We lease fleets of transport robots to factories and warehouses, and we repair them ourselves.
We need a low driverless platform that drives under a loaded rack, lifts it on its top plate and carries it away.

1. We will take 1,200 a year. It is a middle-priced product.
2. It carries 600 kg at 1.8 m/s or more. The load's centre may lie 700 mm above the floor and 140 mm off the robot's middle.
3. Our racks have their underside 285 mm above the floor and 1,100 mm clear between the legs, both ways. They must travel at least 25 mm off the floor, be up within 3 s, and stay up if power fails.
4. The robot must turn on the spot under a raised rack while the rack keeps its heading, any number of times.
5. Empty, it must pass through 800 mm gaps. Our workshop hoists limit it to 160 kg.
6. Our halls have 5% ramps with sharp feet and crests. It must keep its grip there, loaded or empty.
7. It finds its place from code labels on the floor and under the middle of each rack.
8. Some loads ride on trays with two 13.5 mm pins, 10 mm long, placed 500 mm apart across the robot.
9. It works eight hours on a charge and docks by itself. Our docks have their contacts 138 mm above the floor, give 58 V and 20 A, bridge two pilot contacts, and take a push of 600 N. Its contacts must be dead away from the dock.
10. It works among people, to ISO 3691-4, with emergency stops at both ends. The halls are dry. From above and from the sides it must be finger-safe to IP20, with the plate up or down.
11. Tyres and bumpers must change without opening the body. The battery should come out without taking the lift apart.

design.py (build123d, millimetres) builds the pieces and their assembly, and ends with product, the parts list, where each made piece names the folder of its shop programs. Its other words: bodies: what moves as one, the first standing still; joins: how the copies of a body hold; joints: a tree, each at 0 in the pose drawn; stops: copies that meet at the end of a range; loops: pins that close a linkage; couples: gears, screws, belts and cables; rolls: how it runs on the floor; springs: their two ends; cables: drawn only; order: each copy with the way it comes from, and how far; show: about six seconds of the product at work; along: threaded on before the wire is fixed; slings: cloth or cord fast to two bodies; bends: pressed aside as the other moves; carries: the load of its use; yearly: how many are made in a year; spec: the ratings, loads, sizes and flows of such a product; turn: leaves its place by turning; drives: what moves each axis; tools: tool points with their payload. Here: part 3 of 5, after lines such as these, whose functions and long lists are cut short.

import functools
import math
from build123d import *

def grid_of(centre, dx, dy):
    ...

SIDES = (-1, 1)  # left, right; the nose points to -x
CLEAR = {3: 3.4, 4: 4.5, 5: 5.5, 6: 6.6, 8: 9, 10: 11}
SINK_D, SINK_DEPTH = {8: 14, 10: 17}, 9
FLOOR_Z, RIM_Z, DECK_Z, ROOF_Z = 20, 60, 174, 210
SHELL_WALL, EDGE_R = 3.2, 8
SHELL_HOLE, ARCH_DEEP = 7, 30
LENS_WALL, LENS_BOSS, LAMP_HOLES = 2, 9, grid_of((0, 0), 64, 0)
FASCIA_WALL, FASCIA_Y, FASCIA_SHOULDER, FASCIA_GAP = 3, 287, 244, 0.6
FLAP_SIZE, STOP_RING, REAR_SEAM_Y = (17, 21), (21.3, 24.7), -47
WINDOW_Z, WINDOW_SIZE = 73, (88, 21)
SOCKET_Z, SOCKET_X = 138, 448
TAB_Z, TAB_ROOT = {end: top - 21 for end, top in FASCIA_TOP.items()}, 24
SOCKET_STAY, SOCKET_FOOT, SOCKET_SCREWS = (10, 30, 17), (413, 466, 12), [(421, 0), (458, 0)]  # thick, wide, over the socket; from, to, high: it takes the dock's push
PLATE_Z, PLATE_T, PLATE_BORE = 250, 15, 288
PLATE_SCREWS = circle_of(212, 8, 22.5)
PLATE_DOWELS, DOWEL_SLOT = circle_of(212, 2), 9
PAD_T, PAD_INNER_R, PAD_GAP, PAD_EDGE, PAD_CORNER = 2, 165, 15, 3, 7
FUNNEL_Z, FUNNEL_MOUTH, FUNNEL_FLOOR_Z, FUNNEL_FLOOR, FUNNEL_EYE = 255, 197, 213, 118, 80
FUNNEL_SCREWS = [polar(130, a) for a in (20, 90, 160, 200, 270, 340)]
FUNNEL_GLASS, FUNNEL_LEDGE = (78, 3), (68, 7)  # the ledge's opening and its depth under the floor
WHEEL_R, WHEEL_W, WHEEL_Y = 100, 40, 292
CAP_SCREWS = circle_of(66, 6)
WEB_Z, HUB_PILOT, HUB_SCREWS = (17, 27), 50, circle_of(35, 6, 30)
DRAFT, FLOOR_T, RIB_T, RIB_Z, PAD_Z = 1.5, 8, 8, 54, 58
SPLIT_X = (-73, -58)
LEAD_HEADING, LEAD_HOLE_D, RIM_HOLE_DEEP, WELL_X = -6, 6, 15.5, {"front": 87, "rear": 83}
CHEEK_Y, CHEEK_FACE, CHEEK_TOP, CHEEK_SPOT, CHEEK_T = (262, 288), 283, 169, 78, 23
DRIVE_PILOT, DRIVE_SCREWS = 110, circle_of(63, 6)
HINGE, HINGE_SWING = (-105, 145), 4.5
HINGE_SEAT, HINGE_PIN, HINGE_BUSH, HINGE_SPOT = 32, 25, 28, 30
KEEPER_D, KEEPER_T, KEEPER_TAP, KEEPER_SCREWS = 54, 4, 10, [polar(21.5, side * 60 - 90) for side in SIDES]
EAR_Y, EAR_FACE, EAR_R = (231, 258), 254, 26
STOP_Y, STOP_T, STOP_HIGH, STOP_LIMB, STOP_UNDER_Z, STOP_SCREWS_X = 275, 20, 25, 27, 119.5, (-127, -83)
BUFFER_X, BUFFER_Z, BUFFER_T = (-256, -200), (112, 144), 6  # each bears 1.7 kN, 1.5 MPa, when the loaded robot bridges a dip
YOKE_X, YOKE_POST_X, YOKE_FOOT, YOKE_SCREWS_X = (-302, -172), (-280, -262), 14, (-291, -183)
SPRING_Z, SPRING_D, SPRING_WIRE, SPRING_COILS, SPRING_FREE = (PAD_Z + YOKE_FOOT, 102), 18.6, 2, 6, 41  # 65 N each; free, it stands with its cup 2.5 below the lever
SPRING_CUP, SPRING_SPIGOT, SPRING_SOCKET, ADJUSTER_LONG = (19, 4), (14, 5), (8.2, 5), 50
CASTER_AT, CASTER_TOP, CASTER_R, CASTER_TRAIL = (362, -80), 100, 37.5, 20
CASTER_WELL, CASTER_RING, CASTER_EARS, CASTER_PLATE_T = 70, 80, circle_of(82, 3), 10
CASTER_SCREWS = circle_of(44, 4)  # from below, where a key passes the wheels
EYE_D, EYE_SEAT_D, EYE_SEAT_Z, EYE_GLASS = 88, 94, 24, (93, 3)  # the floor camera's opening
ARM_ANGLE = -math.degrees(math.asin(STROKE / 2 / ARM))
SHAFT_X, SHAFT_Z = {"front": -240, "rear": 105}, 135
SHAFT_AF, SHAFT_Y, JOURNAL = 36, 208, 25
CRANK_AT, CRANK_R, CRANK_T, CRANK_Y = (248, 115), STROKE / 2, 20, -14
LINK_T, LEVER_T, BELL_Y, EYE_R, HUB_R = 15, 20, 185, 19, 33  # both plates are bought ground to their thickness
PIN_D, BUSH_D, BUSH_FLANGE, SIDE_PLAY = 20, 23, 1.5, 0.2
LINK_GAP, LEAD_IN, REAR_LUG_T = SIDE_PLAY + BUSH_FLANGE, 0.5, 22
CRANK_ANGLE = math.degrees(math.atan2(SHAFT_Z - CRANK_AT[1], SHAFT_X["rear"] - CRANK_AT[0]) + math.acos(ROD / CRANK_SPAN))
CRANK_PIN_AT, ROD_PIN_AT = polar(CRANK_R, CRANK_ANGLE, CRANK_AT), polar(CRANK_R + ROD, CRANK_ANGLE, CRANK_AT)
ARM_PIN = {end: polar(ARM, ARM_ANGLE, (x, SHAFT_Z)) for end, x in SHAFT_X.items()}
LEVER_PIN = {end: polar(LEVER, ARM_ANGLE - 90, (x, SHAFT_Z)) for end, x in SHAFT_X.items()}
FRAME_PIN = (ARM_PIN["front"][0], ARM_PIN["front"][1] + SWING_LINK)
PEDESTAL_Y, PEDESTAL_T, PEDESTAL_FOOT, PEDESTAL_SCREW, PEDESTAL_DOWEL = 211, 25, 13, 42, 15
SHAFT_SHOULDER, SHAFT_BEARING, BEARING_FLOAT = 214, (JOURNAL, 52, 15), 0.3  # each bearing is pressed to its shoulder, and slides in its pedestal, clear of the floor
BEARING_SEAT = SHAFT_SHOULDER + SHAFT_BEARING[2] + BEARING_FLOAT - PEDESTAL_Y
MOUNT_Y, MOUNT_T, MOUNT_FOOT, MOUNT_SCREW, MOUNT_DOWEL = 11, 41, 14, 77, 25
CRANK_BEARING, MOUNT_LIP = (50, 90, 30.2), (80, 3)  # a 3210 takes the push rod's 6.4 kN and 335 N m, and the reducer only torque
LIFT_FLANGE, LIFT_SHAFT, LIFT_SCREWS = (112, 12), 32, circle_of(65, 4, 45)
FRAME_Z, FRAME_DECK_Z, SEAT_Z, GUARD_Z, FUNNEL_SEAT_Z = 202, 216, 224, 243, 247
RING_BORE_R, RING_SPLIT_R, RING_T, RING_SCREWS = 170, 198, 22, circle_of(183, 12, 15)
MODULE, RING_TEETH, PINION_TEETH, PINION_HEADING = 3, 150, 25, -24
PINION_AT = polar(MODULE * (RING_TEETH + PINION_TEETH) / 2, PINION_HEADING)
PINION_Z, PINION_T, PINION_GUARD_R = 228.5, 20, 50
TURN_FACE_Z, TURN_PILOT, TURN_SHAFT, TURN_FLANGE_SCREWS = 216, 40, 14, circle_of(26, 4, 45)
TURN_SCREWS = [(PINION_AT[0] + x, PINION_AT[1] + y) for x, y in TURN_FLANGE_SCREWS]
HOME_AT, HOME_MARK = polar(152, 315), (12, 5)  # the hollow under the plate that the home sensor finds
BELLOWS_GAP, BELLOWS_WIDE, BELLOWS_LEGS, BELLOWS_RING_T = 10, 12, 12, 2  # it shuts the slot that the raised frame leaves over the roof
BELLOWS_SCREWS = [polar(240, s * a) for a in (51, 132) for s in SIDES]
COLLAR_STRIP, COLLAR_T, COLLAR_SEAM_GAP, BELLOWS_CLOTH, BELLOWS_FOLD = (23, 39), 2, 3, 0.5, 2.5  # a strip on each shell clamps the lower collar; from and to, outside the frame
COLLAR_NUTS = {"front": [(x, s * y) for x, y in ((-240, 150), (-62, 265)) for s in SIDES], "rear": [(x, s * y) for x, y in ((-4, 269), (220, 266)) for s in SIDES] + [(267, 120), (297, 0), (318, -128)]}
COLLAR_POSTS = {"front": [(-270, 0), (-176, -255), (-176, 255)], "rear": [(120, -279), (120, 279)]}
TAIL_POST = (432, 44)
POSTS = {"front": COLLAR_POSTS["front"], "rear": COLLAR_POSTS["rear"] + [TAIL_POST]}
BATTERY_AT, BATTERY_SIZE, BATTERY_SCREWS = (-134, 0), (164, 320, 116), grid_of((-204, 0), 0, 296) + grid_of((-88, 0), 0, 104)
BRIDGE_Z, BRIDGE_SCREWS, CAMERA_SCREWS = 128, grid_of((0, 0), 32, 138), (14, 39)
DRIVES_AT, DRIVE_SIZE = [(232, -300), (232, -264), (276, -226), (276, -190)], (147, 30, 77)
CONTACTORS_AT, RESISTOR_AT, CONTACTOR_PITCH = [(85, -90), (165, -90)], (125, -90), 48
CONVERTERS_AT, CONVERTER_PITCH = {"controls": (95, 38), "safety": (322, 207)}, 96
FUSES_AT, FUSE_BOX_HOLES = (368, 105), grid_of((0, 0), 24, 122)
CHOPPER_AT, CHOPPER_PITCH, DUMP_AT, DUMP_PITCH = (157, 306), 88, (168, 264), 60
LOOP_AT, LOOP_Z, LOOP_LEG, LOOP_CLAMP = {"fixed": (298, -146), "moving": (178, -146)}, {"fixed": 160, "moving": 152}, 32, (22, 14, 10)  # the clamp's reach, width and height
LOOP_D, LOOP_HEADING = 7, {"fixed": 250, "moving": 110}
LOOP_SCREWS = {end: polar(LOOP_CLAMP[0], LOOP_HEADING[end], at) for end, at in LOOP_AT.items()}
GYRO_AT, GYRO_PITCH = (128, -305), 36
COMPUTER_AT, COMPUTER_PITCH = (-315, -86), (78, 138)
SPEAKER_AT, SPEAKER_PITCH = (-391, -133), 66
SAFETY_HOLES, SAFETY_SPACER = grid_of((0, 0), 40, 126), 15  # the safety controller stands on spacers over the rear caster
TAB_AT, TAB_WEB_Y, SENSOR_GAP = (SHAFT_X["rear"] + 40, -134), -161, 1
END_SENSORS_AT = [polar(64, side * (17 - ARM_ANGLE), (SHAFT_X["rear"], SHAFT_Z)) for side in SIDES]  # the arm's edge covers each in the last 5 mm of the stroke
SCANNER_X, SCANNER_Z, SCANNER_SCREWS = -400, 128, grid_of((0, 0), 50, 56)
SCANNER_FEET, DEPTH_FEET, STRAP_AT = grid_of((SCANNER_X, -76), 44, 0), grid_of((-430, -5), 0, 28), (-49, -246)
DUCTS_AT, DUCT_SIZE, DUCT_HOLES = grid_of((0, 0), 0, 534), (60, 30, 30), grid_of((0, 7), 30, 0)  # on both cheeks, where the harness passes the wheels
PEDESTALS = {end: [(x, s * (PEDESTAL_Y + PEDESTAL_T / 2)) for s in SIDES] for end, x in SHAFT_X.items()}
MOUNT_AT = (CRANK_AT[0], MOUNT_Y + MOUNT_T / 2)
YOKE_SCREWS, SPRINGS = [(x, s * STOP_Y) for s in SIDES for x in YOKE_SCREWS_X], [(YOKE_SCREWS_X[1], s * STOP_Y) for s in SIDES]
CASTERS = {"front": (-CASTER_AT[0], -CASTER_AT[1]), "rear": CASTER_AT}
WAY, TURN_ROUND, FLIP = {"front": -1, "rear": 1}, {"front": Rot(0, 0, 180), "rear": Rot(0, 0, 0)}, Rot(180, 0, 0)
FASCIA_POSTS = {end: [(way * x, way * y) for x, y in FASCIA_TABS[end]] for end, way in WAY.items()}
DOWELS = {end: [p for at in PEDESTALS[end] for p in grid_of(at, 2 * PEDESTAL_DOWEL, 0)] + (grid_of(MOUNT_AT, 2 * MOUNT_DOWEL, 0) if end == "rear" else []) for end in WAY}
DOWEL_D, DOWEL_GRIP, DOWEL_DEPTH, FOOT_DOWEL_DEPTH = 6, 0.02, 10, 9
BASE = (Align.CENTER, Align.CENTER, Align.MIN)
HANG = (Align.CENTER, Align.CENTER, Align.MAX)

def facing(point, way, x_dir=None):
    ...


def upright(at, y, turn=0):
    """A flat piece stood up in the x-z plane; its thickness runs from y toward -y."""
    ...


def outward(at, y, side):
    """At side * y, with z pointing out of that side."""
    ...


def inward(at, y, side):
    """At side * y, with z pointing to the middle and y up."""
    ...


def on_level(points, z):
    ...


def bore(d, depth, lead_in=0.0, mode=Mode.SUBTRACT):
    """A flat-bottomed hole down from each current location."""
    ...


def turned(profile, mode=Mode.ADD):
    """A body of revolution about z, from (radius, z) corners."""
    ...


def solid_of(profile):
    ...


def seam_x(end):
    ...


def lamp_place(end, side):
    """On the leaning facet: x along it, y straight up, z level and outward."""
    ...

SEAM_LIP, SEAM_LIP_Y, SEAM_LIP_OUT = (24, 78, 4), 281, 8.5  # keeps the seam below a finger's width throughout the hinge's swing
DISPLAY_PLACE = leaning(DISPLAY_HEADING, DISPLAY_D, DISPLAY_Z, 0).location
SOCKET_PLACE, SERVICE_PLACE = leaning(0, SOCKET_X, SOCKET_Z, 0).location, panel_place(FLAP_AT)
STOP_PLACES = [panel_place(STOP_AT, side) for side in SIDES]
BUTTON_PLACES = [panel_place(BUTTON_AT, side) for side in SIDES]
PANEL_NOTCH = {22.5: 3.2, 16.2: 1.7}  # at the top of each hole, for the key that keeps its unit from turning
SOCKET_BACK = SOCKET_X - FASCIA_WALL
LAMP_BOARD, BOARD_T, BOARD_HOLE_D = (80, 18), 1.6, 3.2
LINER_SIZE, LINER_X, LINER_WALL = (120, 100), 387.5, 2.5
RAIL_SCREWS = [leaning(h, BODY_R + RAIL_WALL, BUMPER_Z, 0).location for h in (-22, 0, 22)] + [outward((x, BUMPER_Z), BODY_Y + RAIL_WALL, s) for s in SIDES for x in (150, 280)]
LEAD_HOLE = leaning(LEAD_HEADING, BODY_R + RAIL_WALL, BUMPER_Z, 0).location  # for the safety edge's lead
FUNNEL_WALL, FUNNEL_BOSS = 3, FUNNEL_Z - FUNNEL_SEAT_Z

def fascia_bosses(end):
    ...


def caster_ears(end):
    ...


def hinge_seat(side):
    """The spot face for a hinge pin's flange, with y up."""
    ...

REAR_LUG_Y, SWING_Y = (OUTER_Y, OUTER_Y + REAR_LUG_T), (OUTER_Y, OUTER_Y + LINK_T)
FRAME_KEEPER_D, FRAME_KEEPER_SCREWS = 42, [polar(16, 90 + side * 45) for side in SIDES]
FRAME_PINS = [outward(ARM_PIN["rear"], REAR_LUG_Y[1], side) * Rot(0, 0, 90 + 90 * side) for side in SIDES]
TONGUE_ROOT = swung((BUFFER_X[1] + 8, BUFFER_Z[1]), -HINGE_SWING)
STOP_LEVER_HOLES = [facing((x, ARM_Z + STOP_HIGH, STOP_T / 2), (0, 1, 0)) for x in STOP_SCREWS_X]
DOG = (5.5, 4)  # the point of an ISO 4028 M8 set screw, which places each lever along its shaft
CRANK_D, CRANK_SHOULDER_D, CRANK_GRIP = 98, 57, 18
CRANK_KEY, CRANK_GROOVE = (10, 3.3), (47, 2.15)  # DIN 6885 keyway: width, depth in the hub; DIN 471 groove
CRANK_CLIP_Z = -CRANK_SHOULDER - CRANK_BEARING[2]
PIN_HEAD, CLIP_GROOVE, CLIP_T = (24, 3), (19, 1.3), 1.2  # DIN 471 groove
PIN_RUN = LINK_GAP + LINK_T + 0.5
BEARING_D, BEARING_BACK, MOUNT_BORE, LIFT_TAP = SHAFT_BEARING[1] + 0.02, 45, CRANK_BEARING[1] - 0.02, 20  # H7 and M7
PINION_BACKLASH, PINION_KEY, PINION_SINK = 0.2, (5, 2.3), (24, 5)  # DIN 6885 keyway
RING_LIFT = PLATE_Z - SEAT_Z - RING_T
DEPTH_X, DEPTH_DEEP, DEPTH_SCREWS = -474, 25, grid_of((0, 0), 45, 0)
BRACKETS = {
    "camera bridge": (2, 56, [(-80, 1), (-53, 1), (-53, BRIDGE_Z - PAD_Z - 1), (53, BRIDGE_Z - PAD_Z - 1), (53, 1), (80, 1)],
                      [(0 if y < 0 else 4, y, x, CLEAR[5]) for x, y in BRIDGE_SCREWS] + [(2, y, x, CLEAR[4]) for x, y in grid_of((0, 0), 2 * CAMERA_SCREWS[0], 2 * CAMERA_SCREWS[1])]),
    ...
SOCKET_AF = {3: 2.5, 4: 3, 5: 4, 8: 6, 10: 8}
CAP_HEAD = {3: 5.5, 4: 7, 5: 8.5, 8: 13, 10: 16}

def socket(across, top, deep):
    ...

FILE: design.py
@functools.cache
def make_cap_screw(d, length):
    head, tip = CAP_HEAD[d] / 2, min(0.12 * d, 0.6)
    with BuildPart() as screw:
        turned([(0, -length), (d / 2 - tip, -length), (d / 2, tip - length), (d / 2, 0), (head, 0), (head, 0.9 * d), (head - 0.08 * d, d), (0, d)])
        socket(SOCKET_AF[d], d, 0.55 * d)
    return screw.part


BUTTON_HEAD = {4: (7.6, 2.2, 2.5), 5: (9.5, 2.75, 3), 8: (14, 4.4, 5)}  # across, high, key


@functools.cache
def make_button_screw(length=12, d=5):
    across, high, key = BUTTON_HEAD[d]
    dome = [(across / 2 * r, high * z) for r, z in ((1, 0), (1, 0.15), (0.9, 0.4), (0.67, 0.76), (0.4, 1), (0, 1))]
    with BuildPart() as screw:
        turned([(0, -length), (d / 2 - 0.6, -length), (d / 2, 0.6 - length), (d / 2, 0), *dome])
        socket(key, high, 0.62 * high)
    return screw.part


SET_SCREW_THREAD = 12


def make_set_screw():
    dog, end = (DOG[0] - 0.1) / 2, -SET_SCREW_THREAD - DOG[1]
    with BuildPart() as screw:
        turned([(0, end), (dog - 0.4, end), (dog, end + 0.4), (dog, -SET_SCREW_THREAD), (3.4, -SET_SCREW_THREAD), (4, 0.6 - SET_SCREW_THREAD), (4, 0), (0, 0)])
        socket(4, 0, 4.7)
    return screw.part


def make_adjusting_screw():
    with BuildPart() as screw:
        turned([(0, -ADJUSTER_LONG), (3.4, -ADJUSTER_LONG), (4, 0.6 - ADJUSTER_LONG), (4, 0), (0, 0)])
        socket(4, 0, 5)
    return screw.part


SPACER_AF, SPACER_STUD, SPACER_TAP, LOOP_SPACER = 8, 8, 12, FRAME_Z - LOOP_Z["moving"] - LOOP_CLAMP[2]


def make_spacer(length):
    with BuildPart() as spacer:
        with BuildSketch():
            RegularPolygon(SPACER_AF / 2, 6, major_radius=False)
        extrude(amount=length)
        turned([(0, -SPACER_STUD), (2, -SPACER_STUD), (2.5, 0.5 - SPACER_STUD), (2.5, 0), (0, 0)])
        with Locations((0, 0, length)):
            bore(5, SPACER_TAP)
    return spacer.part


SHELL_NUT = (3, 12, 1.2, 3)  # length in the shell, flange's diameter and thickness, length under it


def make_shell_nut():
    """Pressed in from below; the screw draws its flange against the shell."""
    long, flange, thick, under = SHELL_NUT
    knurl = (SHELL_HOLE + 0.08) / 2
    return solid_of([(2.5, long), (knurl - 0.4, long), (knurl, long - 0.4), (knurl, 0), (flange / 2, 0), (flange / 2, -thick), (knurl, -thick), (knurl, -thick - under), (2.5, -thick - under)])


def make_cable_clamp():
    """The cable passes at the origin; the screw draws its two halves shut"""
    reach, wide, high = LOOP_CLAMP
    with BuildPart() as clamp:
        with BuildSketch():
            with Locations((reach / 2, 0)):
                SlotCenterToCenter(reach, wide)
            Circle(LOOP_D / 2, mode=Mode.SUBTRACT)
            with Locations((reach, 0)):
                Circle(CLEAR[5] / 2, mode=Mode.SUBTRACT)
        extrude(amount=high)
    return clamp.part


def make_tapping_screw():
    return solid_of([(0, -9.5), (0.3, -9.5), (1.45, -7.2), (1.45, 0), (2.75, 0), (2.75, 1.4), (1.8, 2.4), (0, 2.4)])


def make_dowel():
    return solid_of([(0, 0), (2.4, 0), (3, 0.6), (3, 15.4), (2.4, 16), (0, 16)])


NUT_T, PINION_WASHER, SHELL_WASHER = 4, (22, 5.3, 2), (15, 5.3, 1.2)
SLEEVE = (LEAD_HOLE_D + 0.4, 4, 12)


def make_nut(d, across, high=NUT_T):
    with BuildPart() as part:
        with BuildSketch():
            RegularPolygon(across / 2, 6, major_radius=False)
            Circle(d / 2, mode=Mode.SUBTRACT)
        extrude(amount=high)
    return part.part


def circlip(groove, wide, lug, thick):
    """DIN 471: an open ring that is widest opposite its two lugs."""
    r = groove / 2
    with BuildPart() as clip:
        with BuildSketch():
            with Locations((0, -0.22 * wide)):
                Circle(r + 0.78 * wide)
            with Locations((0, r + lug / 2 - 0.4)):
                RectangleRounded(2.2 * lug, lug, 2)
            Circle(r, mode=Mode.SUBTRACT)
            Rectangle(1.6, groove, align=(Align.CENTER, Align.MIN), mode=Mode.SUBTRACT)
            with Locations(*grid_of((0, r + lug / 2 - 0.2), 1.2 * lug, 0)):
                Circle(1, mode=Mode.SUBTRACT)
        extrude(amount=thick)
    return clip.part


def make_circlip():
    return circlip(CLIP_GROOVE[0], 2.7, 4.6, CLIP_T)


def make_crank_circlip():
    return circlip(CRANK_GROOVE[0], 5.1, 6.9, 2)


def bush(inside, outside, flange, length):
    """The flange stands on z = 0 and the sleeve runs down."""
    tight = (outside + 0.05) / 2
    return solid_of([(inside / 2, -length), (tight - 0.4, -length), (tight, 0.8 - length), (tight, 0), (flange / 2, 0), (flange / 2, BUSH_FLANGE), (inside / 2, BUSH_FLANGE)])


def make_link_bush():
    return bush(PIN_D, BUSH_D, 30, LINK_T)


def make_hinge_bush():
    return bush(HINGE_PIN, HINGE_BUSH, 35, 20)


def make_bearing_inner_ring(bore_d, outside, wide):
    r, land = bore_d / 2, bore_d / 2 + 0.16 * (outside - bore_d)
    return solid_of([(r + 0.3, 0), (land, 0), (land, wide), (r + 0.3, wide), (r, wide - 0.3), (r, 0.3)])


def make_bearing_outer_ring(bore_d, outside, wide):
    r, land, seal = outside / 2, outside / 2 - 0.16 * (outside - bore_d), bore_d / 2 + 0.16 * (outside - bore_d) + 0.05
    return solid_of([(seal, 0.5), (land, 0.5), (land, 0), (r - 0.3, 0), (r, 0.3), (r, wide - 0.3), (r - 0.3, wide), (land, wide), (land, wide - 0.5), (seal, wide - 0.5)])


# Gearmotors. The mounting face is z = 0 and the output points up.
# reducer diameter and length, motor frame, and lengths of motor, brake and encoder
GEARMOTORS = {"wheel": (DRIVE_PILOT - 0.04, 61, 80, 95, 34, 22), "lift": (110, 125, 80, 90, 32, 20), "turn": (60, 60, 60, 66, 28, 16)}
REDUCER_FLANGE_T, HUB_T, HUB_FACE = 10, 15.5, WHEEL_Y + WEB_Z[0] - CHEEK_FACE
LIFT_PILOT_H = MOUNT_T - MOUNT_LIP[1] - CRANK_BEARING[2] - 0.2  # it keeps the crank's bearing in its seat
OUTPUT_ROOM = {"wheel": (36, -20), "lift": (30, -40), "turn": (14, -20)}  # the carrier's radius and lower end


def levels(name):
    """Where reducer, motor, brake and encoder end."""
    _, reducer, _, motor, brake, encoder = GEARMOTORS[name]
    return -reducer, -reducer - motor, -reducer - motor - brake, -reducer - motor - brake - encoder


def make_reducer_case(name):
    r, back = GEARMOTORS[name][0] / 2, levels(name)[0]
    (carrier, low), pilot = OUTPUT_ROOM[name], MOUNT_BORE / 2 - 0.02
    neck = {"wheel": 30, "lift": LIFT_SHAFT / 2, "turn": 8.5}[name] + 0.05
    front = {"wheel": [(r, 0), (71, 0), (71, REDUCER_FLANGE_T), (neck, REDUCER_FLANGE_T)],
             "lift": [(r, -LIFT_FLANGE[1]), (pilot, -LIFT_FLANGE[1]), (pilot, LIFT_PILOT_H - 0.8), (pilot - 0.8, LIFT_PILOT_H), (pilot - 5, LIFT_PILOT_H), (pilot - 5, 0), (neck, 0)],
             "turn": [(r, 0), (TURN_PILOT / 2 - 0.02, 0), (TURN_PILOT / 2 - 0.02, 2.5), (TURN_PILOT / 2 - 0.5, 3), (neck, 3)]}[name]
    with BuildPart() as case:
        turned([(7.1, back), (r - 2, back), (r, back + 2), *front, (neck, low + 12.1), (carrier + 0.1, low + 12.1), (carrier + 0.1, low - 0.1), (7.1, low - 0.1)])
        if name == "wheel":
            with Locations(*on_level(DRIVE_SCREWS, REDUCER_FLANGE_T)):
                bore(CLEAR[8], REDUCER_FLANGE_T)
        elif name == "lift":
            with BuildSketch():
                RectangleRounded(LIFT_FLANGE[0], LIFT_FLANGE[0], 8)
                Circle(pilot - 1, mode=Mode.SUBTRACT)
                with Locations(*LIFT_SCREWS):
                    Circle(CLEAR[8] / 2, mode=Mode.SUBTRACT)
            extrude(amount=-LIFT_FLANGE[1])
        else:
            with Locations(*TURN_FLANGE_SCREWS):
                bore(5, 10)
    return case.part


LIFT_SHAFT_END, TURN_SHAFT_END = 58, PINION_Z + PINION_T - PINION_SINK[1] - TURN_FACE_Z - 0.5


def make_reducer_output(name):
    carrier, low = OUTPUT_ROOM[name]
    lift, turn, step = LIFT_SHAFT / 2 - 0.01, TURN_SHAFT / 2 - 0.01, PINION_Z - TURN_FACE_Z
    front = {"wheel": [(30, low + 12), (30, HUB_FACE - HUB_T), (45, HUB_FACE - HUB_T), (45, HUB_FACE), (HUB_PILOT / 2 - 0.02, HUB_FACE), (HUB_PILOT / 2 - 0.02, HUB_FACE + 5), (HUB_PILOT / 2 - 1, HUB_FACE + 6), (0, HUB_FACE + 6)],
             "lift": [(lift, low + 12), (lift, LIFT_SHAFT_END - 1), (lift - 1, LIFT_SHAFT_END), (0, LIFT_SHAFT_END)],
             "turn": [(8.5, low + 12), (8.5, step), (turn, step), (turn, TURN_SHAFT_END - 0.5), (turn - 0.5, TURN_SHAFT_END), (0, TURN_SHAFT_END)]}[name]
    with BuildPart() as output:
        turned([(0, low), (carrier, low), (carrier, low + 12), *front])
        if name == "wheel":
            with Locations(*on_level(HUB_SCREWS, HUB_FACE)):
                bore(8, HUB_T)
        else:
            key, shaft, end, long = (CRANK_KEY, LIFT_SHAFT, LIFT_SHAFT_END, 50) if name == "lift" else (PINION_KEY, TURN_SHAFT, TURN_SHAFT_END, 13)
            with Locations((0, 0, end - 1)):
                Box(shaft / 2 + key[1] - 0.3, key[0] - 0.03, long, align=(Align.MIN, Align.CENTER, Align.MAX))
        if name == "turn":
            with Locations((0, 0, TURN_SHAFT_END)):
                bore(5, 14)
    return output.part


def make_motor_stator(name):
    frame, (front, back, _, _) = GEARMOTORS[name][2], levels(name)
    with BuildPart() as stator:
        with BuildSketch(Plane.XY.offset(front)):
            RectangleRounded(frame, frame, 11)
            Circle(7.05, mode=Mode.SUBTRACT)
        extrude(amount=back - front)
        with Locations((0, 0, front - 14)):
            bore(frame * 0.56 + 1, front - back - 26)
        with Locations((0, frame / 2, back + 4)):  # keyed plug for power, brake and encoder
            Box(20, 12, 26, align=(Align.CENTER, Align.MIN, Align.MIN))
    return stator.part


def make_motor_rotor(name):
    r, (front, back, _, end), top = GEARMOTORS[name][2] * 0.28, levels(name), OUTPUT_ROOM[name][1] - 0.5
    return solid_of([(0, end + 6), (7, end + 6), (7, back + 12.2), (r, back + 12.2), (r, front - 14.2), (7, front - 14.2), (7, top), (0, top)])


def make_motor_brake(name):
    r, (_, front, back, _) = GEARMOTORS[name][2] / 2 - 2, levels(name)
    return solid_of([(7.05, back), (r - 1, back), (r, back + 1), (r, front), (7.05, front)])


def encoder_socket(name):
    """The top of the socket for a wheel encoder's second channel."""
    return (0, GEARMOTORS[name][2] * 0.37 + 8, sum(levels(name)[2:]) / 2)


def make_motor_encoder(name):
    r, (_, _, front, back) = GEARMOTORS[name][2] * 0.37, levels(name)
    with BuildPart() as encoder:
        turned([(0, back), (r - 3, back), (r, back + 3), (r, front), (7.05, front), (7.05, back + 5), (0, back + 5)])
        if name == "wheel":
            with Locations(facing(encoder_socket(name), (0, 1, 0))):
                Cylinder(6, 12, align=HANG)
    return encoder.part


# Casters. The top face is z = 0.

CASTER_AXLE = (CASTER_TRAIL, CASTER_R - CASTER_TOP)


def make_caster_top():
    with BuildPart() as top:
        turned([(0, 0), (52, 0), (52, -10), (36, -10), (36, -17), (30.1, -17), (30.1, -14.1), (33.1, -14.1), (33.1, -10.9), (0, -10.9)])
        with Locations(*CASTER_SCREWS):
            bore(CLEAR[8], 10)
    return top.part


def make_caster_fork():
    with BuildPart() as fork:
        turned([(0, -11), (33, -11), (33, -14), (30, -14), (30, -17.2), (36, -17.2), (36, -22), (0, -22)])
        with BuildSketch(Plane.XZ):
            Polygon((-30, -20), (34, -20), (CASTER_AXLE[0] + 13, CASTER_AXLE[1]), (CASTER_AXLE[0] - 11, CASTER_AXLE[1] - 7), align=None)
            with Locations(CASTER_AXLE):
                Circle(13)
        extrude(amount=7, both=True)
        with Locations((CASTER_AXLE[0], 0, CASTER_AXLE[1])):
            for side in SIDES:
                Cylinder(6, 66, rotation=(90, 0, 0))
                with Locations((0, side * 32, 0)):
                    Cylinder(9, 3, rotation=(90, 0, 0))
    return fork.part


def make_caster_wheel():
    return solid_of([(6.05, 7.2), (14, 7.2), (14, 8), (CASTER_R - 3, 8), (CASTER_R, 11), (CASTER_R, 32), (CASTER_R - 3, 35), (11, 35), (11, 30.3), (6.05, 30.3)])


# Bought electrics. The seat is z = 0; their insides aren't drawn.

FLANGE_T, PLUG_H = 4, 7


def boxed(size, body, holes, d, plugs=()):
    """A case on a flange, with keyed sockets (x, y, length, width) on its top."""
    with BuildPart() as unit:
        with BuildSketch():
            RectangleRounded(size[0], size[1], 3)
            with Locations(*holes):
                Circle(CLEAR[d] / 2, mode=Mode.SUBTRACT)
        extrude(amount=FLANGE_T)
        with BuildSketch():
            RectangleRounded(*body, 2.5)
        extrude(amount=size[2])
        for x, y, length, width in plugs:
            with Locations((x, y, size[2])):
                Box(length, width, PLUG_H, align=BASE)
    return unit.part


DRIVE_PLUGS = {"supply": -52, "control": -31, "motor": -10, "bus in": 22, "bus out": 46}
COMPUTER_PLUGS = [(x, y) for x in (-24, 24) for y in (-44, -22, 0, 22, 44)]
SAFETY_SIZE, SAFETY_SOCKET = (120, 114, 46), (20, 10)  # 18 between the sockets both ways, for a finger and thumb
SAFETY_PLUGS = dict(zip(("encoders", "front buttons", "front stops", "scanner", "first drives", "coils", "front edge", "board", "last drives", "rear stops", "front lamps", "supply"),
                        [(x, y) for x in (-38, 0, 38) for y in (-42, -14, 14, 42)]))
FUSE_BOX_SIZE, FUSE_LID, FUSE_SOCKET = (116, 90, 75), (19, 50, 84, 6), (12, 10)  # the lid's middle, length, width and height; nothing passes over it
FUSE_STUDS = dict(zip(("switched", "contactors", "minus", "plus"), [(-46, y) for y in (-33, -11, 11, 33)]))
FUSE_TOP_PLUGS = dict(zip(("charging", "controls", "safety", "service"), [(-21, y) for y in (-33, -11, 11, 33)]))
FUSE_SIDE_PLUGS = dict(zip(("drive 1", "drive 2", "drive 3", "drive 4", "chopper", "relay"), [(x, z) for x in (-40, -8, 24) for z in (62, 34)]))
CHOPPER_SIZE, CHOPPER_PLUG, DUMP_SIZE = (32, 60), 18, (44, 26)  # width and height
CONVERTER_PLUG, STUD_X = 33, 9
CONTACTOR_H, RESISTOR_H, CONVERTER_H, GYRO_H, COMPUTER_H = 34, 16, 30, 18, 46


def make_servo_drive():
    return boxed(DRIVE_SIZE, (DRIVE_SIZE[0] - 20, DRIVE_SIZE[1]), grid_of((0, 0), DRIVE_SIZE[0] - 10, 0), 4, [(x, 0, 18, 14) for x in DRIVE_PLUGS.values()])


def make_contactor():
    with BuildPart() as contactor:
        add(boxed((36, CONTACTOR_PITCH + 12, 12), (36, 38), grid_of((0, 0), 0, CONTACTOR_PITCH), 4))
        Cylinder(17, CONTACTOR_H, align=BASE)
        with Locations((-STUD_X, 0, CONTACTOR_H), (STUD_X, 0, CONTACTOR_H)):
            Cylinder(5, 8, align=BASE)
    return contactor.part


def make_precharge_resistor():
    return boxed((26, CONTACTOR_PITCH + 12, RESISTOR_H), (16, CONTACTOR_PITCH - 10), grid_of((0, 0), 0, CONTACTOR_PITCH), 4, [(0, side * 14, 6, 4) for side in SIDES])

def make_converter():
    return boxed((50, CONVERTER_PITCH + 12, CONVERTER_H), (50, CONVERTER_PITCH - 12), grid_of((0, 0), 0, CONVERTER_PITCH), 4, [(0, side * CONVERTER_PLUG, 22, 12) for side in SIDES])


def make_fuse_box():
    """Four studs and four sockets stand on its top, beside the lid over the fuses and the relay, and six sockets on its side."""
    length, width, high = FUSE_BOX_SIZE
    case = boxed((38, width + 44, high), (length, width), FUSE_BOX_HOLES, 4, [(*at, *FUSE_SOCKET) for at in FUSE_TOP_PLUGS.values()])
    with BuildPart() as box:
        add(case)
        with Locations(*on_level(FUSE_STUDS.values(), high)):
            Cylinder(6, PLUG_H, align=BASE)
        with Locations((FUSE_LID[0], 0, high)):
            Box(*FUSE_LID[1:], align=BASE)
        with Locations(*[facing((x, -width / 2, z), (0, -1, 0), (1, 0, 0)) for x, z in FUSE_SIDE_PLUGS.values()]):
            Box(*FUSE_SOCKET, PLUG_H, align=BASE)
    return box.part


def make_brake_chopper():
    wide, high = CHOPPER_SIZE
    return boxed((CHOPPER_PITCH + 10, wide, high), (CHOPPER_PITCH - 10, wide), grid_of((0, 0), CHOPPER_PITCH, 0), 4, [(side * CHOPPER_PLUG, 0, 16, 12) for side in SIDES])


def make_braking_resistor():
    wide, high = DUMP_SIZE
    return boxed((DUMP_PITCH + 10, wide, high), (DUMP_PITCH - 10, wide), grid_of((0, 0), DUMP_PITCH, 0), 4, [(-CHOPPER_PLUG, 0, 12, 16)])


def make_inertial_unit():
    return boxed((30, GYRO_PITCH + 10, GYRO_H), (30, GYRO_PITCH - 10), grid_of((0, 0), 0, GYRO_PITCH), 4, [(0, 0, 12, 10)])


def make_computer():
    return boxed((COMPUTER_PITCH[0] + 14, COMPUTER_PITCH[1] + 10, COMPUTER_H), (COMPUTER_PITCH[0] + 14, COMPUTER_PITCH[1] - 12), grid_of((0, 0), *COMPUTER_PITCH), 4, [(*at, 16, 14) for at in COMPUTER_PLUGS])


def make_safety_controller():
    length, width, high = SAFETY_SIZE
    return boxed((length / 2, width + 24, high), (length, width), SAFETY_HOLES, 5, [(*at, *SAFETY_SOCKET) for at in SAFETY_PLUGS.values()])


def make_speaker():
    with BuildPart() as speaker:
        add(boxed((54, SPEAKER_PITCH + 12, 24), (54, 54), grid_of((0, 0), 0, SPEAKER_PITCH), 4))
        with Locations((0, 0, 24)):
            Cone(8, 23, 6, align=HANG, mode=Mode.SUBTRACT)
    return speaker.part


BATTERY_PLUG, BATTERY_WELL, BATTERY_POLES = (108, 100), 10, {"plus": 22, "minus": 9, "key": -8, "bus": -22}  # the socket's y and z on the rear face
BATTERY_STRAP = (25, 150, 2)


def make_battery():
    length, width, high = BATTERY_SIZE
    holes = [(x - BATTERY_AT[0], y - BATTERY_AT[1]) for x, y in BATTERY_SCREWS]
    with BuildPart() as pack:
        with BuildSketch():
            RectangleRounded(length, width, 6)
        extrude(amount=high)
        chamfer(pack.edges().group_by(Axis.Z)[-1], 3)
        with Locations(*[(x - 2, y * 1.04, 10) for x, y in holes[:2]]):
            Box(24, 34, high, align=BASE, mode=Mode.SUBTRACT)
        with Locations(*on_level(holes[2:], high)):
            bore(18, high - 10)
        with Locations(*on_level(holes, 10)):
            bore(CLEAR[8], 10)
        with Locations(facing((length / 2, *BATTERY_PLUG), (1, 0, 0), (0, 0, 1))):  # socket and carrying strap lie in wells, flush with the case
            Box(22, 70, BATTERY_WELL, align=HANG, mode=Mode.SUBTRACT)
            with Locations((0, 0, -BATTERY_WELL)):
                Box(16, 60, PLUG_H, align=BASE)
        with Locations((0, 0, high)):
            Box(1.6 * BATTERY_STRAP[0], BATTERY_STRAP[1], BATTERY_WELL, align=HANG, mode=Mode.SUBTRACT)
            Box(*BATTERY_STRAP, align=HANG)
    return pack.part


CAMERA_HIGH = 55
CAMERA_HOLES = [(CAMERA_SCREWS[0], CAMERA_SCREWS[1]), (-CAMERA_SCREWS[0], -CAMERA_SCREWS[1])]


def make_code_camera():
    with BuildPart() as camera:
        with BuildSketch():
            RectangleRounded(44, 90, 4)
            with Locations(*CAMERA_HOLES):
                Circle(CLEAR[4] / 2, mode=Mode.SUBTRACT)
            with Locations(*[(-x, y) for x, y in CAMERA_HOLES]):
                Circle(2, mode=Mode.SUBTRACT)
        extrude(amount=5)
        Box(44, 44, 32, align=BASE)
        turned([(0, 32), (24, 32), (33, 40), (33, CAMERA_HIGH - 2), (0, CAMERA_HIGH - 2)])
        turned([(0, 40), (13, 40), (13, CAMERA_HIGH), (10, CAMERA_HIGH), (9, CAMERA_HIGH - 1.5), (0, CAMERA_HIGH - 0.5)])
    return camera.part


def glass_disc(d, thick):
    with BuildPart() as glass:
        Cylinder(d / 2, thick, align=BASE)
    return glass.part


def make_camera_light():
    return solid_of([(13, CAMERA_HIGH - 2), (33, CAMERA_HIGH - 2), (32, CAMERA_HIGH), (13, CAMERA_HIGH)])


SCANNER_TOP = 213 - SCANNER_Z - LINER_WALL
SCANNER_PLUGS, M12_PLUG = [(67, side * 11, 22) for side in SIDES], (15, 38)  # for data, and for supply and safe outputs


def make_safety_scanner():
    with BuildPart() as scanner:
        with BuildSketch():
            RectangleRounded(78, 88, 14)
        extrude(amount=34)
        chamfer(scanner.edges().group_by(Axis.Z)[-1], 4)
        turned([(0, 30), (36, 30), (36, 39), (33, 42), (29, 42), (29, 51), (33, 54), (38.5, SCANNER_TOP - 13), (39, SCANNER_TOP - 2), (37, SCANNER_TOP), (28, SCANNER_TOP), (27, SCANNER_TOP - 2), (0, SCANNER_TOP - 2)])
        with Locations((0, 0, 38)):
            with PolarLocations(36, 12, 15):
                Box(4, 4, 5, align=BASE, mode=Mode.SUBTRACT)
        with Locations((52, 0, 22)):
            Box(30, 40, 20)
        with Locations(*[facing(at, (1, 0, 0)) for at in SCANNER_PLUGS]):
            Cylinder(M12_PLUG[0] / 2, M12_PLUG[1], align=BASE)
        with Locations(*[facing((x, y, 0), (0, 0, -1)) for x, y in SCANNER_SCREWS]):
            bore(5, 10)
    return scanner.part


def make_depth_camera():
    with BuildPart() as camera:
        with BuildSketch():
            SlotOverall(*WINDOW_SIZE)
        extrude(amount=DEPTH_DEEP)
        with BuildSketch(Plane.XY.offset(DEPTH_DEEP)):
            SlotOverall(WINDOW_SIZE[0] - 3, WINDOW_SIZE[1] - 3)
        extrude(amount=-1.5, mode=Mode.SUBTRACT)
        with Locations(*[facing((x, y, 0), (0, 0, -1)) for x, y in DEPTH_SCREWS]):
            bore(3, 8)
    return camera.part


def make_depth_camera_window():
    with BuildPart() as window:
        with BuildSketch(Plane.XY.offset(DEPTH_DEEP - 1.5)):
            SlotOverall(WINDOW_SIZE[0] - 3, WINDOW_SIZE[1] - 3)
        extrude(amount=1.4)
        with Locations(*on_level([(-26, 0), (-13, 0), (16, 0)], DEPTH_DEEP - 0.1)):
            bore(10, 0.3)
    return window.part


PANEL_DEEP, CONTACTS, PILOTS = 30, grid_of((0, 0), 12, 0), grid_of((0, 0), 0, 16)


BARREL_THREAD, SOCKET_THREAD = 13, 20


def barrel(d, front=((0, 0),), thread=BARREL_THREAD):
    """The threaded part behind the panel, with the key for the hole's notch, and the profile that stands in front of it."""
    hole = min(PANEL_NOTCH, key=lambda size: abs(size - d))
    turned([(0, -PANEL_DEEP), (d / 2 - 1.5, -PANEL_DEEP), (d / 2 - 1.5, -thread - 1), (d / 2, -thread), (d / 2, 0), *front])
    with Locations((0, hole / 2)):
        Cylinder(PANEL_NOTCH[hole] / 2 - 0.1, FASCIA_WALL - 0.5, align=HANG)


def make_stop_button():
    with BuildPart() as button:
        barrel(22, [(21, 0), (21, 6), (19.5, 10), (15.5, 11), (0, 11)])
    return button.part


def make_stop_button_head():
    return solid_of([(0, 11), (11, 11), (11, 13), (15, 14), (15, 22), (14, 24.5), (11, 26), (0, 27)])


def make_push_button():
    with BuildPart() as button:
        barrel(16, [(9, 0), (9, 2), (7.6, 3), (7.6, 5.5), (7, 6), (0, 6)])
    return button.part


def make_key_switch():
    with BuildPart() as switch:
        barrel(16, [(9.5, 0), (9.5, 4), (8, 6), (0, 6)])
        with Locations((0, 0, 6)):
            Box(1.8, 8, 5, align=HANG, mode=Mode.SUBTRACT)
    return switch.part


def make_service_socket():
    with BuildPart() as inlet:
        barrel(16)
        with BuildSketch():
            RectangleRounded(FLAP_SIZE[0] + 2, FLAP_SIZE[1], 3)
        extrude(amount=3)
    return inlet.part


def make_charge_socket():
    with BuildPart() as block:
        barrel(22, [(22, 0), (22, 8), (18, 8), (16, 2), (0, 2)], SOCKET_THREAD)
        for points, d in ((CONTACTS, 7), (PILOTS, 3)):
            with Locations(*on_level(points, 2)):
                bore(d, 4)
    return block.part


def contact(d, length):
    with BuildPart() as pin:
        Cylinder(d / 2, length, align=BASE)
        chamfer(pin.edges().sort_by(Axis.Z)[-1], d / 7)
    return pin.part


def make_display():
    with BuildPart() as display:
        barrel(22)
        with BuildSketch():
            RectangleRounded(80, 54, 4)
        extrude(amount=8)
        with Locations((0, 0, 8)):
            Box(70, 44, 0.6, align=HANG, mode=Mode.SUBTRACT)
    return display.part


SENSOR_LONG = 40


def make_proximity_sensor():
    return solid_of([(0, -SENSOR_LONG), (3, -SENSOR_LONG), (3, 5 - SENSOR_LONG), (4, 6 - SENSOR_LONG), (4, -0.4), (3.6, 0), (0, 0)])


def make_antenna():
    with BuildPart() as antenna:
        with BuildSketch():
            RectangleRounded(70, 22, 4)
        extrude(amount=5)
    return antenna.part


STRAP_T, DUCT_FLOOR, DUCT_WALL = 2, 2, 1.2


def make_cable_duct():
    """Its lips keep the leads in, which are laid through the slot between them."""
    length, wide, high = DUCT_SIZE
    with BuildPart() as duct:
        Box(length, wide, high, align=BASE)
        with Locations((0, 0, DUCT_FLOOR)):
            Box(length, wide - 2 * DUCT_WALL, high - DUCT_FLOOR - DUCT_WALL, align=BASE, mode=Mode.SUBTRACT)
        with Locations((0, DUCT_HOLES[0][1], DUCT_FLOOR)):
            Box(length, wide / 3, high, align=BASE, mode=Mode.SUBTRACT)
        with Locations(*on_level(DUCT_HOLES, DUCT_FLOOR)):
            bore(CLEAR[4], DUCT_FLOOR)
    return duct.part


def make_earth_strap():
    reach, drop = SPLIT_X[1] - 1.5 - STRAP_AT[0], PAD_Z
    with BuildPart() as strap:
        with BuildSketch(Plane.XZ):
            Polygon((7, 0), (7, STRAP_T), (reach - 1, STRAP_T), (reach - 1, -drop), (reach + 1, -drop), (reach + 1, 0), align=None)
        extrude(amount=8, both=True)
        Hole(CLEAR[4] / 2)
    return strap.part


# Where each copy stands: its name, and for each copy the body that carries it and its place.

ENDS, SIDE_NAME = ("front", "rear"), {-1: "left", 1: "right"}
CORNERS = [(end, side) for end in ENDS for side in SIDES]


def on(body, places):
    return [(body, place) for place in places]


def above(points, z, base=None):
    return [(base or Pos()) * Pos(x, y, z) for x, y in points]


def slab(at, side, y0, y1, turn=0):
    """A flat piece between side * y0 and side * y1."""
    return upright(at, max(side * y0, side * y1), turn)


def both_ends(places):
    return [(end, TURN_ROUND[end] * place) for end in ENDS for place in places]


def gearmotor(name, fixed, output, rotors, places, turn=0):
    return {
        **{f"{name} {part}": on(fixed, places) for part in ("reducer case", "motor stator", "brake", "encoder")},
        f"{name} reducer output": [(body, place * Rot(0, 0, turn)) for body, place in zip(output, places)],
        f"{name} motor rotor": list(zip(rotors, places)),
    }


WHEELS = [f"{SIDE_NAME[side]} wheel" for side in SIDES]
WHEEL_MOTORS = [outward((0, WHEEL_R), CHEEK_FACE, side) * Rot(0, 0, 90 + 90 * side) for side in SIDES]
HINGE_PINS = [hinge_seat(side) for side in SIDES]
WHEEL_PLACES = [outward((0, WHEEL_R), WHEEL_Y, side) for side in SIDES]
STOP_PARTS = [slab((0, 0), side, STOP_Y - STOP_T / 2, STOP_Y + STOP_T / 2) for side in SIDES]
LIFT_MOTOR = upright(CRANK_AT, MOUNT_Y + MOUNT_T)
CRANK_PLACE = upright(CRANK_AT, CRANK_Y + CRANK_T, CRANK_ANGLE - 180)
DRIVE_LEVER_PLACE = upright((SHAFT_X["rear"], SHAFT_Z), CRANK_Y + LEVER_T, ARM_ANGLE)
BELL_CRANKS = [(f"{end} shaft", slab((SHAFT_X[end], SHAFT_Z), side, BELL_Y, BELL_Y + LEVER_T, ARM_ANGLE)) for end, side in CORNERS]
PEDESTAL_PLACES = [(end, inward((SHAFT_X[end], SHAFT_Z), PEDESTAL_Y + PEDESTAL_T, side)) for end, side in CORNERS]
COUPLER_Y = (BELL_Y - LINK_GAP - LINK_T, BELL_Y - LINK_GAP)
# Each pin: the body that it is pressed into, its place, and the body whose bush turns on it
LINK_PINS = (
    [(f"{end} shaft", inward(LEVER_PIN[end], BELL_Y + LEVER_T, side), f"{SIDE_NAME[side]} coupling link") for end, side in CORNERS]
    + [("front shaft", outward(ARM_PIN["front"], BELL_Y, side), f"{SIDE_NAME[side]} swinging link") for side in SIDES]
    + [("lift frame", outward(FRAME_PIN, BELL_Y, side), f"{SIDE_NAME[side]} swinging link") for side in SIDES]
    + [("rear shaft", upright(ROD_PIN_AT, CRANK_Y + LEVER_T), "push rod")]
)
CRANK_PIN_PLACE = upright(CRANK_PIN_AT, CRANK_Y + CRANK_GRIP)
PIVOTS = [(body, place * Pos(0, 0, LEVER_T), runs) for body, place, runs in LINK_PINS] + [("crank", CRANK_PIN_PLACE * Pos(0, 0, CRANK_GRIP), "push rod")]
TURN_MOTOR = Pos(*PINION_AT, TURN_FACE_Z) * Rot(0, 0, 90)
PINION_PLACE = Pos(*PINION_AT, PINION_Z) * Rot(0, 0, PINION_HEADING)
PAD_LEVEL = Pos(0, 0, PLATE_Z + PLATE_T)
LAMPS = [(end, TURN_ROUND[end] * lamp_place(end, side)) for end, side in CORNERS]
LAMP_BACK = -LENS_BOSS - 5 - BOARD_T
CAMERAS = [Pos(0, 0, BRIDGE_Z), Pos(0, 0, BRIDGE_Z - BRACKETS["camera bridge"][0]) * Rot(0, 180, 0)]
DEPTH_PLACE = facing((DEPTH_X + DEPTH_DEEP, 0, WINDOW_Z), (-1, 0, 0), (0, 1, 0))
END_SENSORS = [outward(at, BELL_Y - SENSOR_GAP, -1) for at in END_SENSORS_AT]
HOME_SENSOR = Pos(*HOME_AT, PLATE_Z - SENSOR_GAP)
STOP_BUTTONS, SMALL_BUTTONS = both_ends(STOP_PLACES), both_ends(BUTTON_PLACES)
ANTENNAS = [(-350, side * 150) for side in SIDES]
BEHIND_PANEL = Pos(0, 0, -FASCIA_WALL - NUT_T)
BEARING_PLACE = Pos(0, 0, PEDESTAL_T - BEARING_SEAT + BEARING_FLOAT)
COLLAR_TOP = ROOF_Z + BELLOWS_CLOTH + COLLAR_T
SAFETY_PLACE = Pos(*CASTERS["rear"], CASTER_TOP + CASTER_PLATE_T + SAFETY_SPACER)
LOOP_BODIES = {"fixed": "rear", "moving": "lift frame"}

PLACES = {
    "Rear chassis": on("rear", [Pos()]),
    "Front chassis": on("front", [Pos()]),
    "Hinge bush": on("front", [outward(HINGE, EAR_FACE, side) for side in SIDES]),
    "Hinge pin": on("rear", HINGE_PINS),
    "Keeper screw": on("rear", [p for pin in HINGE_PINS for p in above(KEEPER_SCREWS, KEEPER_T, pin)]),
    "Stop yoke": on("front", STOP_PARTS),
    "Yoke screw": on("front", above(YOKE_SCREWS, PAD_Z + YOKE_FOOT)),
    "Buffer": on("front", [p for z in (BUFFER_Z[0] - BUFFER_T, BUFFER_Z[1]) for p in above(grid_of((sum(BUFFER_X) / 2, 0), 0, 2 * STOP_Y), z)]),
    "Spring": on("front", above(SPRINGS, SPRING_Z[0])),
    "Stop lever": on("rear", STOP_PARTS),
    "Stop lever screw": on("rear", [part * hole for part in STOP_PARTS for hole in STOP_LEVER_HOLES]),
    "Spring cup": on("rear", above(SPRINGS, SPRING_Z[1])),
    "Adjusting screw": on("rear", above(SPRINGS, SPRING_Z[1] + SPRING_CUP[1] - SPRING_SOCKET[1] + ADJUSTER_LONG)),
    "Adjusting nut": on("rear", above(SPRINGS, TONGUE_ROOT[1])),
    "Caster plate": [(end, Pos(*CASTERS[end], CASTER_TOP)) for end in ENDS],
    "Caster plate screw": [(end, p) for end in ENDS for p in above(caster_ears(end), CASTER_TOP + CASTER_PLATE_T)],
    "Caster top": [(end, Pos(*CASTERS[end], CASTER_TOP)) for end in ENDS],
    "Caster screw": [(end, p * FLIP) for end in ENDS for p in above(CASTER_SCREWS, CASTER_TOP - 10, Pos(*CASTERS[end]))],
    "Caster fork": [(f"{end} caster", Pos(*CASTERS[end], CASTER_TOP)) for end in ENDS],
    "Caster wheel": [(f"{end} caster {SIDE_NAME[side]} wheel", Pos(*CASTERS[end], CASTER_TOP) * outward(CASTER_AXLE, 0, side)) for end, side in CORNERS],
    **gearmotor("Wheel", "rear", WHEELS, [f"{wheel} rotor" for wheel in WHEELS], WHEEL_MOTORS),
    "Wheel reducer screw": on("rear", [p for motor in WHEEL_MOTORS for p in above(DRIVE_SCREWS, REDUCER_FLANGE_T, motor)]),
    "Wheel core": list(zip(WHEELS, WHEEL_PLACES)),
    "Tyre": list(zip(WHEELS, WHEEL_PLACES)),
    "Wheel screw": [(wheel, p) for wheel, place in zip(WHEELS, WHEEL_PLACES) for p in above(HUB_SCREWS, WEB_Z[1], place)],
    "Wheel cap": [(wheel, place * Pos(0, 0, WEB_Z[1])) for wheel, place in zip(WHEELS, WHEEL_PLACES)],
    "Wheel cap screw": [(wheel, p) for wheel, place in zip(WHEELS, WHEEL_PLACES) for p in above(CAP_SCREWS, WEB_Z[1] + 3, place)],
    "Dowel": [(end, p) for end in ENDS for p in above(DOWELS[end], PAD_Z - DOWEL_DEPTH)],
    "Pedestal": PEDESTAL_PLACES,
    "Pedestal screw": [(end, p) for end in ENDS for at in PEDESTALS[end] for p in above(grid_of(at, 2 * PEDESTAL_SCREW, 0), PAD_Z + PEDESTAL_FOOT)],
    "Shaft bearing outer ring": [(end, place * BEARING_PLACE) for end, place in PEDESTAL_PLACES],
    "Shaft bearing inner ring": [(f"{end} shaft", place * BEARING_PLACE) for end, place in PEDESTAL_PLACES],
    "Cross shaft": [(f"{end} shaft", upright((SHAFT_X[end], SHAFT_Z), 0, ARM_ANGLE)) for end in ENDS],
    "Bell crank": BELL_CRANKS[:2],
    "Rear bell crank": BELL_CRANKS[2:],
    "Drive lever": on("rear shaft", [DRIVE_LEVER_PLACE]),
    "Set screw": [(body, place * facing((0, SHAFT_AF / 2 + SET_SCREW_THREAD, LEVER_T / 2), (0, 1, 0))) for body, place in BELL_CRANKS + [("rear shaft", DRIVE_LEVER_PLACE)]],
    "Link pin": [(body, place) for body, place, _ in LINK_PINS],
    "Crank pin": on("crank", [CRANK_PIN_PLACE]),
    "Link bush": [(runs, place * Pos(0, 0, LINK_GAP) * FLIP) for _, place, runs in PIVOTS] + on("rear shaft", [outward(ARM_PIN["rear"], BELL_Y + LEVER_T, side) for side in SIDES]),
    "Frame pin": on("lift frame", FRAME_PINS),
    "Frame pin screw": on("lift frame", [p for pin in FRAME_PINS for p in above(FRAME_KEEPER_SCREWS, KEEPER_T, pin)]),
    "Circlip": [(body, place * Pos(0, 0, PIN_RUN + 0.05)) for body, place, _ in PIVOTS],
    "Coupling link": [(f"{SIDE_NAME[side]} coupling link", slab(LEVER_PIN["front"], side, *COUPLER_Y)) for side in SIDES],
    "Swinging link": [(f"{SIDE_NAME[side]} swinging link", slab(ARM_PIN["front"], side, *SWING_Y, 90)) for side in SIDES],
    "Push rod": on("push rod", [upright(CRANK_PIN_AT, CRANK_Y - LINK_GAP, CRANK_ANGLE)]),
    "Crank": on("crank", [CRANK_PLACE]),
    "Crank bearing inner ring": on("crank", [CRANK_PLACE * Pos(0, 0, CRANK_CLIP_Z)]),
    "Crank bearing outer ring": on("rear", [CRANK_PLACE * Pos(0, 0, CRANK_CLIP_Z)]),
    "Crank circlip": on("crank", [CRANK_PLACE * Pos(0, 0, CRANK_CLIP_Z - 0.05) * FLIP]),
    "Lift motor bracket": on("rear", [inward(CRANK_AT, -MOUNT_Y, -1)]),
    "Lift bracket screw": on("rear", above(grid_of(MOUNT_AT, 2 * MOUNT_SCREW, 0), PAD_Z + MOUNT_FOOT)),
    **gearmotor("Lift", "rear", ["crank"], ["lift rotor"], [LIFT_MOTOR], CRANK_ANGLE - 180),
    "Lift reducer screw": on("rear", [p * FLIP for p in above(LIFT_SCREWS, -LIFT_FLANGE[1], LIFT_MOTOR)]),
    "Lift frame": on("lift frame", [Pos()]),
    "Slewing inner ring": on("lift frame", [Pos(0, 0, SEAT_Z)]),
    "Slewing ring screw": on("lift frame", above(RING_SCREWS, SEAT_Z + RING_T - SINK_DEPTH)),
    "Slewing outer ring": on("plate", [Pos(0, 0, SEAT_Z + RING_LIFT)]),
    **gearmotor("Turn", "lift frame", ["pinion"], ["turn rotor"], [TURN_MOTOR], PINION_HEADING - 90),
    "Turn reducer screw": on("lift frame", above(TURN_SCREWS, SEAT_Z)),
    "Pinion": on("pinion", [PINION_PLACE]),
    "Pinion washer": on("pinion", [PINION_PLACE * Pos(0, 0, PINION_T - PINION_SINK[1])]),
    "Pinion screw": on("pinion", [PINION_PLACE * Pos(0, 0, PINION_T - PINION_SINK[1] + PINION_WASHER[2])]),
    "Funnel": on("lift frame", [Pos(0, 0, FUNNEL_Z)]),
    "Funnel glass": on("lift frame", [Pos(0, 0, FUNNEL_FLOOR_Z - FUNNEL_LEDGE[1])]),
    "Funnel screw": on("lift frame", above(FUNNEL_SCREWS, FUNNEL_SEAT_Z + FUNNEL_WALL)),
    "Bellows": on("lift frame", [Pos(0, 0, ROOF_Z)]),
    "Bellows ring": on("lift frame", [Pos(0, 0, GUARD_Z)]),
    "Bellows screw": on("lift frame", above(BELLOWS_SCREWS, GUARD_Z + BELLOWS_RING_T)),
    **{f"{end.title()} bellows clamp": on(end, [Pos(0, 0, ROOF_Z + BELLOWS_CLOTH)]) for end in ENDS},
    "Shell nut": [(end, p) for end in ENDS for p in above(COLLAR_NUTS[end], ROOF_Z - SHELL_WALL)],
    "Bellows clamp screw": [(end, p) for end in ENDS for p in above(COLLAR_NUTS[end], COLLAR_TOP)],
    "Cable post": on("rear", [Pos(*LOOP_SCREWS["fixed"], PAD_Z)]),
    "Cable spacer": on("lift frame", [Pos(*LOOP_SCREWS["moving"], FRAME_Z) * FLIP]),
    "Cable clamp": [(body, Pos(*LOOP_AT[end], LOOP_Z[end]) * Rot(0, 0, LOOP_HEADING[end])) for end, body in LOOP_BODIES.items()],
    "Cable clamp screw": [("rear", Pos(*LOOP_SCREWS["fixed"], LOOP_Z["fixed"] + LOOP_CLAMP[2])), ("lift frame", Pos(*LOOP_SCREWS["moving"], LOOP_Z["moving"]) * FLIP)],
    "Lift plate": on("plate", [Pos(0, 0, PLATE_Z)]),
    "Plate dowel": on("plate", above(PLATE_DOWELS, PLATE_Z - DOWEL_DEPTH)),
    "Plate screw": on("plate", above(PLATE_SCREWS, PLATE_Z + PLATE_T - SINK_DEPTH)),
    "End pad": on("plate", [PAD_LEVEL * turn for turn in TURN_ROUND.values()]),
    "Side pad": on("plate", [PAD_LEVEL * turn for turn in TURN_ROUND.values()]),
    "Corner pad": on("plate", [PAD_LEVEL * turn * over for turn in TURN_ROUND.values() for over in (Pos(), Pos(0, 0, PAD_T) * FLIP)]),
    "Front shell": on("front", [TURN_ROUND["front"]]),
    "Rear shell": on("rear", [Pos()]),
    "Seam lip": on("rear", above([(seam_x("rear") - SEAM_LIP_OUT + SEAM_LIP[0] / 2, side * SEAM_LIP_Y) for side in SIDES], ROOF_Z - SHELL_WALL - SEAM_LIP[2])),
    "Shell post": [(end, p) for end in ENDS for p in above(POSTS[end], PAD_Z)],
    "Shell washer": on("rear", [Pos(*TAIL_POST, ROOF_Z)]),
    "Shell screw": [(end, p) for end in ENDS for p in above(COLLAR_POSTS[end], COLLAR_TOP)] + on("rear", [Pos(*TAIL_POST, ROOF_Z + SHELL_WASHER[2])]),
    "Lamp lens": LAMPS,
    "Lamp board": [(end, place * Pos(0, 0, LAMP_BACK)) for end, place in LAMPS],
    "Lamp screw": [(end, p * FLIP) for end, place in LAMPS for p in above(LAMP_HOLES, LAMP_BACK, place)],
    "Front fascia": on("front", [TURN_ROUND["front"]]),
    "Rear fascia": on("rear", [Pos()]),
    "Fascia screw": [(end, Pos(x, y, z + FASCIA_WALL + 0.1)) for end in ENDS for x, y, z in fascia_bosses(end)],
    **{f"{end.title()} fascia post": on(end, above(FASCIA_POSTS[end], PAD_Z)) for end in ENDS},
    "Fascia tab screw": [(end, p) for end in ENDS for p in above(FASCIA_POSTS[end], TAB_Z[end] + FASCIA_WALL + 0.05)],
    "Socket bracket": on("rear", [upright((SOCKET_BACK, SOCKET_Z), SOCKET_STAY[1] / 2)]),
    "Socket bracket screw": on("rear", above(SOCKET_SCREWS, PAD_Z + SOCKET_FOOT[2])),
    "Stop button": STOP_BUTTONS,
    "Stop button head": STOP_BUTTONS,
    "Push button": SMALL_BUTTONS[:3],
    "Key switch": SMALL_BUTTONS[3:],
    "Display": on("rear", [DISPLAY_PLACE]),
    "Charge socket": on("rear", [SOCKET_PLACE]),
    "Charge contact": on("rear", above(CONTACTS, -2, SOCKET_PLACE)),
    "Pilot contact": on("rear", above(PILOTS, -2, SOCKET_PLACE)),
    "Service socket": on("rear", [SERVICE_PLACE]),
    "Panel nut": [(end, place * BEHIND_PANEL) for end, place in STOP_BUTTONS + on("rear", [DISPLAY_PLACE, SOCKET_PLACE * Pos(0, 0, -SOCKET_STAY[0])])],
    "Button nut": [(end, place * BEHIND_PANEL) for end, place in SMALL_BUTTONS + on("rear", [SERVICE_PLACE])],
    "Bumper rail": both_ends([Pos()]),
    "Rail screw": both_ends(RAIL_SCREWS),
    "Lead grommet": both_ends([LEAD_HOLE * Pos(0, 0, -SLEEVE[2])]),
    "Safety edge": both_ends([Pos()]),
    "Scanner bracket": on("front", [Pos(SCANNER_X, 0, PAD_Z) * Rot(0, 0, 90)]),
    "Scanner liner": on("front", [TURN_ROUND["front"] * Pos(LINER_X, 0, SCANNER_Z)]),
    "Safety scanner": on("front", [Pos(SCANNER_X, 0, SCANNER_Z + LINER_WALL)]),
    "Scanner screw": on("front", [p * FLIP for p in above(SCANNER_SCREWS, SCANNER_Z - BRACKETS["scanner bracket"][0], Pos(SCANNER_X, 0))]),
    "Depth camera bracket": on("front", [Pos(DEPTH_X + DEPTH_DEEP, 0, PAD_Z) * Rot(0, 0, 180)]),
    "Depth camera": on("front", [DEPTH_PLACE]),
    "Depth camera window": on("front", [DEPTH_PLACE]),
    "Depth camera screw": on("front", [p * FLIP for p in above(DEPTH_SCREWS, -BRACKETS["depth camera bracket"][0], DEPTH_PLACE)]),
    "Floor glass": on("rear", [Pos(0, 0, EYE_SEAT_Z)]),
    "Camera bridge": on("rear", [Pos(0, 0, PAD_Z) * Rot(0, 0, 90)]),
    "Code camera": on("rear", CAMERAS),
    "Camera light": on("rear", CAMERAS),
    "Code camera screw": on("rear", [p for camera in CAMERAS for p in above(CAMERA_HOLES, 5, camera)]),
    "Sensor bracket": on("rear", [Pos(TAB_AT[0], TAB_WEB_Y, PAD_Z) * Rot(0, 0, -90)]),
    "Proximity sensor": on("rear", END_SENSORS) + on("lift frame", [HOME_SENSOR]),
    "Sensor nut": on("rear", [outward(at, y, -1) for y in (-TAB_WEB_Y - 1 - NUT_T, -TAB_WEB_Y + 1) for at in END_SENSORS_AT]) + on("lift frame", [Pos(*HOME_AT, SEAT_Z)]),
